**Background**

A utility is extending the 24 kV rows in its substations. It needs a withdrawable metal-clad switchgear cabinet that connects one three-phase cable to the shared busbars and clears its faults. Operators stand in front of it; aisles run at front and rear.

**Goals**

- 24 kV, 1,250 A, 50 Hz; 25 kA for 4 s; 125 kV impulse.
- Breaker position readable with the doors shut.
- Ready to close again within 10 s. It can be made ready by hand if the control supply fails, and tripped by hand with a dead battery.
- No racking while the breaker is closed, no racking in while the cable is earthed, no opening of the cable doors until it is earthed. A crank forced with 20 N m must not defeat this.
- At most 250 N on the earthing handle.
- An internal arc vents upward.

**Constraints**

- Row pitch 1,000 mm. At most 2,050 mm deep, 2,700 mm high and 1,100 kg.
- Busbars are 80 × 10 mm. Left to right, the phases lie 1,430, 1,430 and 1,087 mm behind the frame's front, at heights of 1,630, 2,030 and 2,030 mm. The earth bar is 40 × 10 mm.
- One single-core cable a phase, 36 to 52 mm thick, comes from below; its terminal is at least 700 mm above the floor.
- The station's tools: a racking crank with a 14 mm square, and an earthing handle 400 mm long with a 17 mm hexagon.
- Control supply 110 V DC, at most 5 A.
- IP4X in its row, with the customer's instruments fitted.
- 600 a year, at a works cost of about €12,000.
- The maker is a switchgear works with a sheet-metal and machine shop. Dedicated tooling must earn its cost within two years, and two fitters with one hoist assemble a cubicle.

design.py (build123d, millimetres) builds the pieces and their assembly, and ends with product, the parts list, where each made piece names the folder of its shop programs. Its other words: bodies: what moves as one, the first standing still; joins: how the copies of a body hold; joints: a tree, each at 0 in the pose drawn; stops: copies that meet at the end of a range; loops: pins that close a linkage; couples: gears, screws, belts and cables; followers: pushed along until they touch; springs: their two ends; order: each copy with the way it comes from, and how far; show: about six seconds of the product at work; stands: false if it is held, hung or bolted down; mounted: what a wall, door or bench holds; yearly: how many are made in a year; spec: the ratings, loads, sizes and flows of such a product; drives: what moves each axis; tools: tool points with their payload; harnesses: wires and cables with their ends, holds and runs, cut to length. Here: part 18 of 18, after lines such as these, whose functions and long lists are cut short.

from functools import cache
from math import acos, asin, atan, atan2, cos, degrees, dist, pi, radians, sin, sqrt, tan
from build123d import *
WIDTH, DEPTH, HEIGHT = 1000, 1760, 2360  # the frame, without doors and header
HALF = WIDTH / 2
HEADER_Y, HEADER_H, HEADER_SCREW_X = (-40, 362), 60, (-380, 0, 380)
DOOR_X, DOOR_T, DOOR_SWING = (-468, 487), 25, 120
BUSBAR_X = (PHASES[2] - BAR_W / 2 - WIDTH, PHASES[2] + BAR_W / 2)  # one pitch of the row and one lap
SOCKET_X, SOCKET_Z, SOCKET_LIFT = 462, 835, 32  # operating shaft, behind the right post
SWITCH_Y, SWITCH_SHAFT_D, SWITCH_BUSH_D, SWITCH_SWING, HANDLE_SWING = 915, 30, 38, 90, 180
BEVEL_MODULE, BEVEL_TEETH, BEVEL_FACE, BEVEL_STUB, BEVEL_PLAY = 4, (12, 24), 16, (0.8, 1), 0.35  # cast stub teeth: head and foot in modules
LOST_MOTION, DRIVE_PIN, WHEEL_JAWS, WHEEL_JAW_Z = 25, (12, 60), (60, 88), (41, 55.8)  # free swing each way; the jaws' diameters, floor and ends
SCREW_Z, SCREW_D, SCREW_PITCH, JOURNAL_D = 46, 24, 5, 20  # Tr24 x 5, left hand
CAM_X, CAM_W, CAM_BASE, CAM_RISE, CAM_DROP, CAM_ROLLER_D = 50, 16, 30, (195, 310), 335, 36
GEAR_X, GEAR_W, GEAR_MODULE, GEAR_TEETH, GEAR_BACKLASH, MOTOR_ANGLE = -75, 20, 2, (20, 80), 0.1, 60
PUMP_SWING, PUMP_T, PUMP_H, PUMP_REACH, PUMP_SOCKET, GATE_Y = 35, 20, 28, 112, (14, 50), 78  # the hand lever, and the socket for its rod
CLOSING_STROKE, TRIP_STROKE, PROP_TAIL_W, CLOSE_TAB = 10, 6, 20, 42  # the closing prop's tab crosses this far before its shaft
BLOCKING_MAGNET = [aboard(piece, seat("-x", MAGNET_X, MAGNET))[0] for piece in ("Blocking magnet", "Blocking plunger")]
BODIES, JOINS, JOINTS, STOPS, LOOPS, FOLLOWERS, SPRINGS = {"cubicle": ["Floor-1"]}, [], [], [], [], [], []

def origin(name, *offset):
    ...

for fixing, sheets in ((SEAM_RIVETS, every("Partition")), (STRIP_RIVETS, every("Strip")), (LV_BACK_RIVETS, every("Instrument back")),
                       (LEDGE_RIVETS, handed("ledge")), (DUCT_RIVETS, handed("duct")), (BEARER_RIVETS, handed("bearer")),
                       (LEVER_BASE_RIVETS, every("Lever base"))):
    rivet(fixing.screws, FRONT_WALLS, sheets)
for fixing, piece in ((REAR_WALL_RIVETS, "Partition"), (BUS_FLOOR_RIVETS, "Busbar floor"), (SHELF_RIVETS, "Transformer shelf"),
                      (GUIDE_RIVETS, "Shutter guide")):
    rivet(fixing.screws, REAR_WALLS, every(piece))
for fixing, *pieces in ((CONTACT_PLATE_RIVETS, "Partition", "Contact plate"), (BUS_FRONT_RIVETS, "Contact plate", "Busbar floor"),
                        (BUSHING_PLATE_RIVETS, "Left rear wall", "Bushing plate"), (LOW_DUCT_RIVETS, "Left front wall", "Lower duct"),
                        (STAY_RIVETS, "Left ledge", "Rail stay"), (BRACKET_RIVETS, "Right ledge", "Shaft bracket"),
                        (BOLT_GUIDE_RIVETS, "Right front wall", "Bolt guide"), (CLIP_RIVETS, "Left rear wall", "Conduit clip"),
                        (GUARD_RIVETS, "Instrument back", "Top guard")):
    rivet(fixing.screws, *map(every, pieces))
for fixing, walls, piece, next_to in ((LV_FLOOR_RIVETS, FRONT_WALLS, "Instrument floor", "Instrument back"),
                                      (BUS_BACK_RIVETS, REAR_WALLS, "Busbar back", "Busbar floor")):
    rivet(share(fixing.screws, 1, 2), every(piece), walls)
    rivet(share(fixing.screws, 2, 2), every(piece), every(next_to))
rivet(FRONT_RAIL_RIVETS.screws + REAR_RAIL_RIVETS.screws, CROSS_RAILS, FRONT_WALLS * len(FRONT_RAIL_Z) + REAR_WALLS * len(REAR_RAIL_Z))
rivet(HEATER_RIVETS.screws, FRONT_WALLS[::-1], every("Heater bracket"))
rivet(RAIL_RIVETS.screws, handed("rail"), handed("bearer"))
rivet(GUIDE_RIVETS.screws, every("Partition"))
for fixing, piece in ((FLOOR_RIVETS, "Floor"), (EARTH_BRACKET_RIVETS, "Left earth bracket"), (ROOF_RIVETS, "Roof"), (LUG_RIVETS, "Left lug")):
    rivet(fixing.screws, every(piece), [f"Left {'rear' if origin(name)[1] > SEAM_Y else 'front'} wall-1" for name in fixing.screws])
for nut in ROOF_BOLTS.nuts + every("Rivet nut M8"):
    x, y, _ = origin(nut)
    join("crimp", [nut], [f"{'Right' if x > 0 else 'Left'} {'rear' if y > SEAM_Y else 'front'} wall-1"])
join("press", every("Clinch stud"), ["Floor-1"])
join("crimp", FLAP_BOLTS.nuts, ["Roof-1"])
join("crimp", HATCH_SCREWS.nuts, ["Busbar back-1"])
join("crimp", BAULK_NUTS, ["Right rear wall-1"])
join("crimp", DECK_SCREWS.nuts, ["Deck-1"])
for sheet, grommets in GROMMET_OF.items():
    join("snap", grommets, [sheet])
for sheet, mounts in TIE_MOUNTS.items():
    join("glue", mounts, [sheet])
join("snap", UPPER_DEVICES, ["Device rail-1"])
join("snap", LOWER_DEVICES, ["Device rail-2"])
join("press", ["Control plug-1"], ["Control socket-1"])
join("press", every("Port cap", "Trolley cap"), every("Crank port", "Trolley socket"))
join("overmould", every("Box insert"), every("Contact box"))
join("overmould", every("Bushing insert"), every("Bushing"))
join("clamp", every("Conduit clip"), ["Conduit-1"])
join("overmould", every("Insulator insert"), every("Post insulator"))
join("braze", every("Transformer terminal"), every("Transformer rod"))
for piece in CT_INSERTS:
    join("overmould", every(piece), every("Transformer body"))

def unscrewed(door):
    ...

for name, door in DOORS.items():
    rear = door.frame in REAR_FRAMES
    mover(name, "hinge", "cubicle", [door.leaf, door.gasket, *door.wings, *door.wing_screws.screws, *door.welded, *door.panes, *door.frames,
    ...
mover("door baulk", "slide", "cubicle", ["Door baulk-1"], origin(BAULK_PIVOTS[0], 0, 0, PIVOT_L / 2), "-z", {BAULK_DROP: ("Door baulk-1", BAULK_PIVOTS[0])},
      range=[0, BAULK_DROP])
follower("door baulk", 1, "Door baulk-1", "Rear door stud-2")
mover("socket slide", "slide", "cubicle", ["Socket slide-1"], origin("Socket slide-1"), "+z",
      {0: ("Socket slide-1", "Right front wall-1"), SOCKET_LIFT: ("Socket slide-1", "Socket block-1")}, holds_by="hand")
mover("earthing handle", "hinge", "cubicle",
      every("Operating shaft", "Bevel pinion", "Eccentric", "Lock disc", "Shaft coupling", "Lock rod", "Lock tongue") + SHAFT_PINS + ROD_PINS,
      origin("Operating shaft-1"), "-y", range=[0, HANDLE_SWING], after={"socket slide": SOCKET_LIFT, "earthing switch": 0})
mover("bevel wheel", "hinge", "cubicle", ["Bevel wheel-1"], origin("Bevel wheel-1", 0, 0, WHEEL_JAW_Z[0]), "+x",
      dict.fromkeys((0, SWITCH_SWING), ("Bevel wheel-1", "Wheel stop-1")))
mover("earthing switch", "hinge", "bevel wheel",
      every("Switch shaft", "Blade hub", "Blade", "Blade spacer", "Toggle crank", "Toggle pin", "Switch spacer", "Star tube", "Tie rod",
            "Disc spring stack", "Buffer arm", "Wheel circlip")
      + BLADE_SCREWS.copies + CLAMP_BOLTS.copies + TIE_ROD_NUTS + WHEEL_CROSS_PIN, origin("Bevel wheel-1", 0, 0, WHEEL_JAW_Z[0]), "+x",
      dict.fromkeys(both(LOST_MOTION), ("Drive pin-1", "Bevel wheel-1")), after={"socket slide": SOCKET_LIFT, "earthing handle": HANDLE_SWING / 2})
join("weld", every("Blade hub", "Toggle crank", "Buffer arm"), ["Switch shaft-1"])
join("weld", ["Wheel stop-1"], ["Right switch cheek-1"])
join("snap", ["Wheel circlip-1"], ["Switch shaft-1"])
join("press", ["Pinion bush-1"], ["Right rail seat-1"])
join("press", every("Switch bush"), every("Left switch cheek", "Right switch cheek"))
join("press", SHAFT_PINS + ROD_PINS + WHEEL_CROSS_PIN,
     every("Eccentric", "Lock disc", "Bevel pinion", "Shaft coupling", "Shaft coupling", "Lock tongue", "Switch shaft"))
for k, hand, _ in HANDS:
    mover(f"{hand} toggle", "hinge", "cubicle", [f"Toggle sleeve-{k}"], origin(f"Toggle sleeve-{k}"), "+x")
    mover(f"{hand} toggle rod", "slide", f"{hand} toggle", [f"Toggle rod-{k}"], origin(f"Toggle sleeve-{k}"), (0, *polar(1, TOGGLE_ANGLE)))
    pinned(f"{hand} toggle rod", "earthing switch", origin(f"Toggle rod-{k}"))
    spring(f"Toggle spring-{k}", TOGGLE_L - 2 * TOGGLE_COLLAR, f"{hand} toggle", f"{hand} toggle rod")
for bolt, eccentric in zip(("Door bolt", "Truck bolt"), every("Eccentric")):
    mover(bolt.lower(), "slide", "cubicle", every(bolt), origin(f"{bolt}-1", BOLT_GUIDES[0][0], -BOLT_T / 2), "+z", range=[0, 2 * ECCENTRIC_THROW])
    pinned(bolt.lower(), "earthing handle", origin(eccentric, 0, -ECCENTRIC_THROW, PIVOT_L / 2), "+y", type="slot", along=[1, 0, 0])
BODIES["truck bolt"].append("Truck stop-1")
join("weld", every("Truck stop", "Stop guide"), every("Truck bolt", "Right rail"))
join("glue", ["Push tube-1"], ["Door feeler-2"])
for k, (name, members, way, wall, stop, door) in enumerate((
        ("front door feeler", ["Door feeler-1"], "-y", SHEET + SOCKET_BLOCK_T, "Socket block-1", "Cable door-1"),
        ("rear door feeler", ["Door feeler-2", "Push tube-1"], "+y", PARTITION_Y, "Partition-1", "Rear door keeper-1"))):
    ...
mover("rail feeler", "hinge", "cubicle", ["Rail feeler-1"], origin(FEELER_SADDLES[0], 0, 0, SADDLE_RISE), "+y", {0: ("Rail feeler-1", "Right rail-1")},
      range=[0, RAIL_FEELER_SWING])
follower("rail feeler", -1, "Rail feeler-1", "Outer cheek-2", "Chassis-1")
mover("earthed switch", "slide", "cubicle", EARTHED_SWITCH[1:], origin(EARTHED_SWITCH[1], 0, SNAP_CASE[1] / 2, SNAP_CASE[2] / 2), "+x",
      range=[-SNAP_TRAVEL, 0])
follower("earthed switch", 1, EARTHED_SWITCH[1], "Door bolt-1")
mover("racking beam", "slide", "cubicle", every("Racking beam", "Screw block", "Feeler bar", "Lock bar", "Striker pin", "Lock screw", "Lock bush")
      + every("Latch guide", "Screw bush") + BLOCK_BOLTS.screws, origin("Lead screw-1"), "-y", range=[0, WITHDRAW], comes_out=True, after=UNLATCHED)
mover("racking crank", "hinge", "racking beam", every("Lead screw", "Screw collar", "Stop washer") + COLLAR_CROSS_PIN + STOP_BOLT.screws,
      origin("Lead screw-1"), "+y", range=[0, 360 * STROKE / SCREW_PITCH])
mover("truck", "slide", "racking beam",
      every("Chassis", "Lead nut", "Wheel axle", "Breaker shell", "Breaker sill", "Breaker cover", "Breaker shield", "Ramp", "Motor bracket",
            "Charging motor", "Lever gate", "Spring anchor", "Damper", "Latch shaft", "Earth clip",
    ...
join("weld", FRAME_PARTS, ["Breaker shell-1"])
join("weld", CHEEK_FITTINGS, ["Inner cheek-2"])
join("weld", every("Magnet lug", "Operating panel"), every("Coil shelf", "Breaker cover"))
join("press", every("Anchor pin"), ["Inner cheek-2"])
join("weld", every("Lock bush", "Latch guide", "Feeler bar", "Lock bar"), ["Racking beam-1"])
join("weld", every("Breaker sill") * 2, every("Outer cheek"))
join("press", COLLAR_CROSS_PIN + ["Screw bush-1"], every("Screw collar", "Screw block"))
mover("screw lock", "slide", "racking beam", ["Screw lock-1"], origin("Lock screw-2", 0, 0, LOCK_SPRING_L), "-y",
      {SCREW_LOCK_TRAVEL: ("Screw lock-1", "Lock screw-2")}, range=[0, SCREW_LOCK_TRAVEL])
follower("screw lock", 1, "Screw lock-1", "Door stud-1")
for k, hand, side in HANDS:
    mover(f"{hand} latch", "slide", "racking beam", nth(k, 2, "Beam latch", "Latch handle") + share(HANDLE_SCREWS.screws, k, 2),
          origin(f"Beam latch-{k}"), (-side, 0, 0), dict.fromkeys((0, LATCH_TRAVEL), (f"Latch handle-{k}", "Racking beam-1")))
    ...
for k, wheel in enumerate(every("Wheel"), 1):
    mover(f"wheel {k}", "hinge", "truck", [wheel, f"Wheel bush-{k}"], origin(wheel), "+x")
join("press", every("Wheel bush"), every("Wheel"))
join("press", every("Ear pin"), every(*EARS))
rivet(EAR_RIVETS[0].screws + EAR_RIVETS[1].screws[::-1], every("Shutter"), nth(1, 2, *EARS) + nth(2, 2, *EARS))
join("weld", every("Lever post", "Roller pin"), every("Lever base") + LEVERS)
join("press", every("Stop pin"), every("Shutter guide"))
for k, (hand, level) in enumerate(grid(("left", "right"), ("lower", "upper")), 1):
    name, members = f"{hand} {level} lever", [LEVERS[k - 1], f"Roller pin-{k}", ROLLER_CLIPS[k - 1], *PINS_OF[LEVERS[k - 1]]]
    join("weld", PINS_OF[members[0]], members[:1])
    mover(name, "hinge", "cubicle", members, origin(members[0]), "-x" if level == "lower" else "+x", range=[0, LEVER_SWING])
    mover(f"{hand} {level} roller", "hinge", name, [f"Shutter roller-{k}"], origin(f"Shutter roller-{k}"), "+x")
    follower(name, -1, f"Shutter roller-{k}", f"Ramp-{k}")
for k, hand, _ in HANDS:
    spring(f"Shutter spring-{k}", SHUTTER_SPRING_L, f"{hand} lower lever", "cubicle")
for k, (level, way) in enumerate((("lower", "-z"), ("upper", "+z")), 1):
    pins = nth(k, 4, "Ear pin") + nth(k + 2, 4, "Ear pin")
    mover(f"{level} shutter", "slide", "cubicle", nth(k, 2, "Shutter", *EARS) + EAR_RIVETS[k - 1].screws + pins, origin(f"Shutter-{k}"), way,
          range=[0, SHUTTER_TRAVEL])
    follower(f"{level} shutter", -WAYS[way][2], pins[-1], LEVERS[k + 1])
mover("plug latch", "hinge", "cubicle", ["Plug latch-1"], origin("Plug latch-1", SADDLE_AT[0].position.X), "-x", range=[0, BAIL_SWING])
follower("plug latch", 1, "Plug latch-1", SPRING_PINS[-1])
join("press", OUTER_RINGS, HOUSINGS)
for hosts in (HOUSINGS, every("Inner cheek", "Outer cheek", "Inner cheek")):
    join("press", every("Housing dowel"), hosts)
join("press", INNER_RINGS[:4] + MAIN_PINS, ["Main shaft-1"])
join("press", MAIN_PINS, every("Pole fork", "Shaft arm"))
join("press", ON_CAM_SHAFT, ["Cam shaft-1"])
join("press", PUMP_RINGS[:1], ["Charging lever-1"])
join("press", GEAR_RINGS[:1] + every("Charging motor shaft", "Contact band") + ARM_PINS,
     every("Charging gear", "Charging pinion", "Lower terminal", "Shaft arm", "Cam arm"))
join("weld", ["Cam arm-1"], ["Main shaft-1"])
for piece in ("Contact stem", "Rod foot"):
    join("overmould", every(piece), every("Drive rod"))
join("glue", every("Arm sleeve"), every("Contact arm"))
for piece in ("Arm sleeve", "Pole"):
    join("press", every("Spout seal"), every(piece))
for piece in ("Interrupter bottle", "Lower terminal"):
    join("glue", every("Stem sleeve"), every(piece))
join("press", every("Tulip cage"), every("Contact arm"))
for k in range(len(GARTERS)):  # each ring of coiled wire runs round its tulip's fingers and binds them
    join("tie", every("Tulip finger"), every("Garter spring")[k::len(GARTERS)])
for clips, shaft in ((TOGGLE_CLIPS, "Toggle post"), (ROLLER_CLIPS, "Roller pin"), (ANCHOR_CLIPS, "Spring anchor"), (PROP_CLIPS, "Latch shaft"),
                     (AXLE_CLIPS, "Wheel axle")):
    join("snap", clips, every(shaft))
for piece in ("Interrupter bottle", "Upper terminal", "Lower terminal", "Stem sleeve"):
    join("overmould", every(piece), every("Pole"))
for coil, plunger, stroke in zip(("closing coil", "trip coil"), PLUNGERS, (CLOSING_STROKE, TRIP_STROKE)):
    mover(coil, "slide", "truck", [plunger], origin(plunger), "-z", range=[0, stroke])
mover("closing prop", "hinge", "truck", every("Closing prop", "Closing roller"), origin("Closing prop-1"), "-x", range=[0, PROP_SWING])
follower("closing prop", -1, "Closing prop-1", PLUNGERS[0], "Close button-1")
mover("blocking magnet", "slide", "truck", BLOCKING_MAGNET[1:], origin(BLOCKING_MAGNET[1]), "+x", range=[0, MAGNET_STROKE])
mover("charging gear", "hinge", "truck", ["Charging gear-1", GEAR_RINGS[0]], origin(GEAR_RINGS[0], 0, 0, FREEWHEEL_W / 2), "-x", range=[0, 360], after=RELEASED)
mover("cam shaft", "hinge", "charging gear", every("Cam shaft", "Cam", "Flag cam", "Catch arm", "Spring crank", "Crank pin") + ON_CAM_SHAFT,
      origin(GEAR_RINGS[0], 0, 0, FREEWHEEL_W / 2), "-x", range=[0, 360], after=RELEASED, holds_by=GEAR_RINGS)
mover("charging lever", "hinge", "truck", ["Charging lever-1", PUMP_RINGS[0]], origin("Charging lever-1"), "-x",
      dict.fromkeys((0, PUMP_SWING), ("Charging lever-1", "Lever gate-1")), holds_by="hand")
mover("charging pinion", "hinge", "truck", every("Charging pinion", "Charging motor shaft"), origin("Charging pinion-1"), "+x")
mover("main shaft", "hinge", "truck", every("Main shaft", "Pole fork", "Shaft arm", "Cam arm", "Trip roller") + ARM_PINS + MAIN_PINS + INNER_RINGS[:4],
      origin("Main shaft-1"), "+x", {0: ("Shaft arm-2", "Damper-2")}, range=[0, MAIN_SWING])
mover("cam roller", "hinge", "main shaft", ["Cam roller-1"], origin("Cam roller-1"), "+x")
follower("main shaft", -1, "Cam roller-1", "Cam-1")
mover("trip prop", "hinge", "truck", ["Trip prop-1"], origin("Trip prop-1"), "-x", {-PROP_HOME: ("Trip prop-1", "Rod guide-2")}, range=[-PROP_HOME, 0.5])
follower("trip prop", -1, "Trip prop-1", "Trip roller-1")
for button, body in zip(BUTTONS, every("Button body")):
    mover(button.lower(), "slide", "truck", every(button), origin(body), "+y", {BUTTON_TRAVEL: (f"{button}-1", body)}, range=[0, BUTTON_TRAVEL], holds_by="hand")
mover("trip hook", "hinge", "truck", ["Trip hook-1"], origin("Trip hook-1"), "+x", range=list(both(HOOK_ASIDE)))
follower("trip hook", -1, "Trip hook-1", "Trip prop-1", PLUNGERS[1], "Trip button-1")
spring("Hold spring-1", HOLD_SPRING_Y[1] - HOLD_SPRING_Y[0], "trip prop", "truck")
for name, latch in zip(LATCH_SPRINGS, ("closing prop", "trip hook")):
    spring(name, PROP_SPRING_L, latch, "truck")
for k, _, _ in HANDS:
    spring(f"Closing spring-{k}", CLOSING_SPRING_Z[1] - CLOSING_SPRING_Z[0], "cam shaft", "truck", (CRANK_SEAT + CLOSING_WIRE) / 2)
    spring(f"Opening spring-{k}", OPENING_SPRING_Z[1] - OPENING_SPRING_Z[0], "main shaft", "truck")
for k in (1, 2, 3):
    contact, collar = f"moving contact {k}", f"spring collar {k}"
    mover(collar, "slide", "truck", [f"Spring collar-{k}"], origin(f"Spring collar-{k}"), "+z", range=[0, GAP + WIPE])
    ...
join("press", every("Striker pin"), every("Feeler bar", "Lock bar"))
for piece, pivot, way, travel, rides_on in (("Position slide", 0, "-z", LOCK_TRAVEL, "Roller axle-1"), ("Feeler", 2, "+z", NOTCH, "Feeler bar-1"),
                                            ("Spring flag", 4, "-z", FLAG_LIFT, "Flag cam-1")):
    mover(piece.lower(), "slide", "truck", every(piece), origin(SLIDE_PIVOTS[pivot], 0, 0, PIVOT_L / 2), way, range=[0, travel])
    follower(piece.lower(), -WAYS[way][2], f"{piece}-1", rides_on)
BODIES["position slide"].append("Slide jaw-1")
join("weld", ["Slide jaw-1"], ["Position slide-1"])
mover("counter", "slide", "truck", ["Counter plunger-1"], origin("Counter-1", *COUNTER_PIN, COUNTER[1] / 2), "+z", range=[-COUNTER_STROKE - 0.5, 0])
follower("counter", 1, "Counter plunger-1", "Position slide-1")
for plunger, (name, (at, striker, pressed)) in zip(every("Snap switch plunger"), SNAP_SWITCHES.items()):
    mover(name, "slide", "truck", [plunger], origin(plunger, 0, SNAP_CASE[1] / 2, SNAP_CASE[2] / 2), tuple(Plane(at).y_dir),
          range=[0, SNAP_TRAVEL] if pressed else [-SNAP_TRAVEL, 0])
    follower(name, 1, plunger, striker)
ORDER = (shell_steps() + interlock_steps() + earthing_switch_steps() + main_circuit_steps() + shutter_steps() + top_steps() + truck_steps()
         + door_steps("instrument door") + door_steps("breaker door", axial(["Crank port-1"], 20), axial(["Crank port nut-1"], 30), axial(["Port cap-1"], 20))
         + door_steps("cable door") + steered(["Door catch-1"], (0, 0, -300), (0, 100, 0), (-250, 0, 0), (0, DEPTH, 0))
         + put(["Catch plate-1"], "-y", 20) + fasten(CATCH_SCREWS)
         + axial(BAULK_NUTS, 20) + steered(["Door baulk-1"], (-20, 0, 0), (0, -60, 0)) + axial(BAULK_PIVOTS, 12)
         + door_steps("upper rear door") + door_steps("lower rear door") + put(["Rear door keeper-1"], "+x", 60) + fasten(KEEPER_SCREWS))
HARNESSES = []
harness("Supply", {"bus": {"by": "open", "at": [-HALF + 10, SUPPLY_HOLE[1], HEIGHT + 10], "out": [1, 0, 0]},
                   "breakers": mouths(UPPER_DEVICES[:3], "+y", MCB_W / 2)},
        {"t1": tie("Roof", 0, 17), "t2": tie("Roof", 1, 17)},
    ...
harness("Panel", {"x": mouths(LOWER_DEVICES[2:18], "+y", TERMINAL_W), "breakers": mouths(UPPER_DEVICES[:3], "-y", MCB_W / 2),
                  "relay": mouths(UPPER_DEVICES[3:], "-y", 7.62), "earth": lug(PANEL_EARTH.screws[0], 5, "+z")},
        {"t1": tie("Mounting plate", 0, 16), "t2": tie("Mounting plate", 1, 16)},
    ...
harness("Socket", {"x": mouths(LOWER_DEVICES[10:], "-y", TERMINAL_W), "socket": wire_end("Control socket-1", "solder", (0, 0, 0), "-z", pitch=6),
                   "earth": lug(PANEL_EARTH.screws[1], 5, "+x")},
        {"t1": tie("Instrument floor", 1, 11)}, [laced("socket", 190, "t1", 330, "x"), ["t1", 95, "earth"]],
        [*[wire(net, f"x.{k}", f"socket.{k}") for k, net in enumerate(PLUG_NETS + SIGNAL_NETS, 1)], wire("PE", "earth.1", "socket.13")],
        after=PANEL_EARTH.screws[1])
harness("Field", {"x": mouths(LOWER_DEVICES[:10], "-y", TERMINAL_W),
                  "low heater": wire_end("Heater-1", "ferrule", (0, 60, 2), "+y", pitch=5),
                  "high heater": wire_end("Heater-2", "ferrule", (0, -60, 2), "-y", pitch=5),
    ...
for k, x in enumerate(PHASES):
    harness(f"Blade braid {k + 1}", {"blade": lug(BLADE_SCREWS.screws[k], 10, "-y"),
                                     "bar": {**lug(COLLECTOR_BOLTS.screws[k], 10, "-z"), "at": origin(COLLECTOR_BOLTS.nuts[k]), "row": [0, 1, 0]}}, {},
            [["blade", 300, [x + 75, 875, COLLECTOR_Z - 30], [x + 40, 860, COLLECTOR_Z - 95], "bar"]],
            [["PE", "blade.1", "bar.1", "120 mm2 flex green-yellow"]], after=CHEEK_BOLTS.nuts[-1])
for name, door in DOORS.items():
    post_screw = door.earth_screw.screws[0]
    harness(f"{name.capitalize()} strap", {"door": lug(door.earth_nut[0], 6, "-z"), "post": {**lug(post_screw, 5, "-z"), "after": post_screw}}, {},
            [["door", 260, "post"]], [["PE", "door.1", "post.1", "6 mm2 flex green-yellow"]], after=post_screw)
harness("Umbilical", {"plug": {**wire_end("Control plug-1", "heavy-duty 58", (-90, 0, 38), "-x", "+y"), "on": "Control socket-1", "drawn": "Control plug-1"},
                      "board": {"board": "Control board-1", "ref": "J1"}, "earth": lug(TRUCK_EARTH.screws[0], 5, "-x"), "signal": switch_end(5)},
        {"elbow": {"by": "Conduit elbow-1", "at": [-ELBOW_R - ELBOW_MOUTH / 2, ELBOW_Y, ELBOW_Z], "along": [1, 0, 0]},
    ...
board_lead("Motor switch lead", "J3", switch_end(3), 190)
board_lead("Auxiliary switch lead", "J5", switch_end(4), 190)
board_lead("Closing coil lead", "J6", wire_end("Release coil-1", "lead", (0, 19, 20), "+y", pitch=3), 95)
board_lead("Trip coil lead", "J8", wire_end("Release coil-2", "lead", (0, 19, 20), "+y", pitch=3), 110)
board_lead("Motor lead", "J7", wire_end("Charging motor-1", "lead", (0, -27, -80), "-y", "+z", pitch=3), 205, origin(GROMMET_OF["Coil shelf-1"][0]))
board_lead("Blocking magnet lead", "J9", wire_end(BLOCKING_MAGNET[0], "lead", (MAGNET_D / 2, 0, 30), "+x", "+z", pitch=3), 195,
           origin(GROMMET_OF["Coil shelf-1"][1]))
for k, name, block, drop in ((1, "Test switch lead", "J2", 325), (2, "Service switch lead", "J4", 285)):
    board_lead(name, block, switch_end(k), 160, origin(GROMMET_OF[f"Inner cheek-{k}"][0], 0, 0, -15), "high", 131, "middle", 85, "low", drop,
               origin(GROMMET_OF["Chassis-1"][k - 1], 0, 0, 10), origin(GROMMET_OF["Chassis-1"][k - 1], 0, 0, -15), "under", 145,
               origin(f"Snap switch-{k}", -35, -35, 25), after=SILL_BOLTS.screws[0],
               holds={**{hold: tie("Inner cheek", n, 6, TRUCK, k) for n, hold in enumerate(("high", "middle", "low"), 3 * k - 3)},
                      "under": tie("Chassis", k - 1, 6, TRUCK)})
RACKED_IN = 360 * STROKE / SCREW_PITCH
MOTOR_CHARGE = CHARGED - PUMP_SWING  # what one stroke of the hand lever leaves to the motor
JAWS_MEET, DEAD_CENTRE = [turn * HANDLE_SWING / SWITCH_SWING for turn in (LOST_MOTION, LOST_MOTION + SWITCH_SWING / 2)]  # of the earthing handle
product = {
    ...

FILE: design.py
    "bodies": BODIES,
    "joins": JOINS,
    "joints": JOINTS,
    "stops": STOPS,
    "loops": LOOPS,
    "couples": [
        {"follows": "truck", "drive": "racking crank", "ratio": SCREW_PITCH / 360, "between": ["Lead nut-1", "Lead screw-1"], "left": True},
        {"follows": "bevel wheel", "drive": "earthing handle", "ratio": BEVEL_TEETH[0] / BEVEL_TEETH[1], "between": ["Bevel wheel-1", "Bevel pinion-1"]},
        {"follows": "charging pinion", "drive": "charging gear", "ratio": GEAR_TEETH[1] / GEAR_TEETH[0], "between": ["Charging pinion-1", "Charging gear-1"]},
    ],
    "followers": FOLLOWERS,
    "springs": SPRINGS,
    "drives": [
        {"joint": "charging gear", "by": ["Charging motor-1", "Charging motor shaft-1"], "rated": 76, "peak": 130, "speed": 30, "brake": False},
        {"joint": "closing coil", "by": ["Release coil-1", "Release plunger-1"], "rated": 60, "peak": 60, "speed": 500, "brake": False},
        {"joint": "trip coil", "by": ["Release coil-2", "Trip plunger-1"], "rated": 60, "peak": 60, "speed": 500, "brake": False},
        {"joint": "blocking magnet", "by": BLOCKING_MAGNET, "rated": 6, "peak": 6, "speed": 200, "brake": False},
    ],
    "tools": [{"on": "Tulip cage-4", "at": origin("Tulip cage-4"), "payload_kg": 0}],  # the truck carries nothing but its own contacts
    "stands": False,
    "mounted": ["Floor-1"],
    "order": ORDER,
    # Main circuit, 24 kV 1250 A: busbar, branch, upper contact, interrupter, lower contact, dropper, current transformer, cable bar.
    # 110 V DC from the station battery comes along the header (Supply) to two breakers of 6 A:
    #   the first feeds the protection relay (0.1 A; Panel), whose contacts send CLOSE and TRIP (2 A for 50 ms) by Socket and Umbilical to the board;
    #   the second feeds the charging motor (0.7 A) the same way, through the motor switch, which opens as the spring flag drops.
    #   CLOSE passes the anti-pumping relay, the motor switch (charged), the closing coil and the auxiliary switch (open).
    #   TRIP passes the trip coil and the auxiliary switch (closed). The test and service switches report to the relay's inputs.
    #   The first also feeds the blocking magnet (0.05 A), so that a truck without its plug cannot be closed.
    # 230 V AC from the header feeds, by the third breaker, two heaters of 100 W with their own thermostats (Field).
    # The current transformers send 5 A to the relay (Field, Panel); their star point is earthed once, on the mounting plate.
    # The signal switch (breaker closed, open; Umbilical, Socket) and the earthed switch (Field) end volt-free on terminals.
    # Three braids of 120 mm2 in parallel earth the blades' star (25 kA for 4 s), and straps the five doors.
    "harnesses": HARNESSES,
    "show": [
        {"move": unscrewed("breaker door"), "seconds": 0.2},
        {"move": {"breaker door": 110}, "seconds": 0.7},
        {"move": {"charging lever": PUMP_SWING, "cam shaft": PUMP_SWING}, "seconds": 0.3},
        {"move": {"charging lever": 0, "charging gear": MOTOR_CHARGE}, "seconds": 0.5},
        {"move": {"closing coil": CLOSING_STROKE}, "seconds": 0.2},
        {"move": {"cam shaft": CAM_DROP - MOTOR_CHARGE}, "seconds": 0.3},
        {"move": {"closing coil": 0, "trip coil": TRIP_STROKE}, "seconds": 0.2},
        {"move": {"cam shaft": 360 - MOTOR_CHARGE}, "seconds": 0.2},
        {"move": {"trip coil": 0, "breaker door": 0}, "seconds": 0.5},
        {"move": {"racking crank": RACKED_IN}, "seconds": 0.8},
        {"move": {"racking crank": 0}, "seconds": 0.8},
        {"move": {"socket slide": SOCKET_LIFT}, "seconds": 0.2},
        {"move": {"earthing handle": JAWS_MEET, "earthing switch": -LOST_MOTION}, "seconds": 0.2},
        {"move": {"earthing handle": DEAD_CENTRE, "earthing switch": -LOST_MOTION}, "seconds": 0.3},
        {"move": {"earthing switch": SWITCH_SWING / 2 - LOST_MOTION}, "seconds": 0.1},
        {"move": {"earthing handle": HANDLE_SWING, "earthing switch": 0, **unscrewed("cable door"), **unscrewed("instrument door")}, "seconds": 0.2},
        {"move": {"cable door": 100, "breaker door": 110, "instrument door": 90}, "seconds": 1.2},
    ],
    "spec": {
        "size": [HALF - BUSBAR_X[0], DEPTH + DOOR_T + 8 - HEADER_Y[0], HEIGHT + HEADER_H],
        "grams": 960000,
        "volts": 24000, "amps": 1250, "hz": 50, "ka": 25, "bil_kv": 125, "watts_lost": 650, "cooling": "AN", "ip": "IP4X",
        "mates": [["Fixed contact-2", "fixed contact 49"], ["Tulip cage-4", "tulip 49"], ["Middle busbar-1", "bar end 80"], ["Cable bar-2", "bar end 80"],
                  ["Earth bar-1", "bar end 40"], ["Device rail-1", "DIN rail"], ["Instrument door-1", "22 mm hole"]],
        "swap": {"pull": [0, -1, 0], "grip": "Latch handle-2", "release": "right latch", "live": False, "tools": True},
    },
}
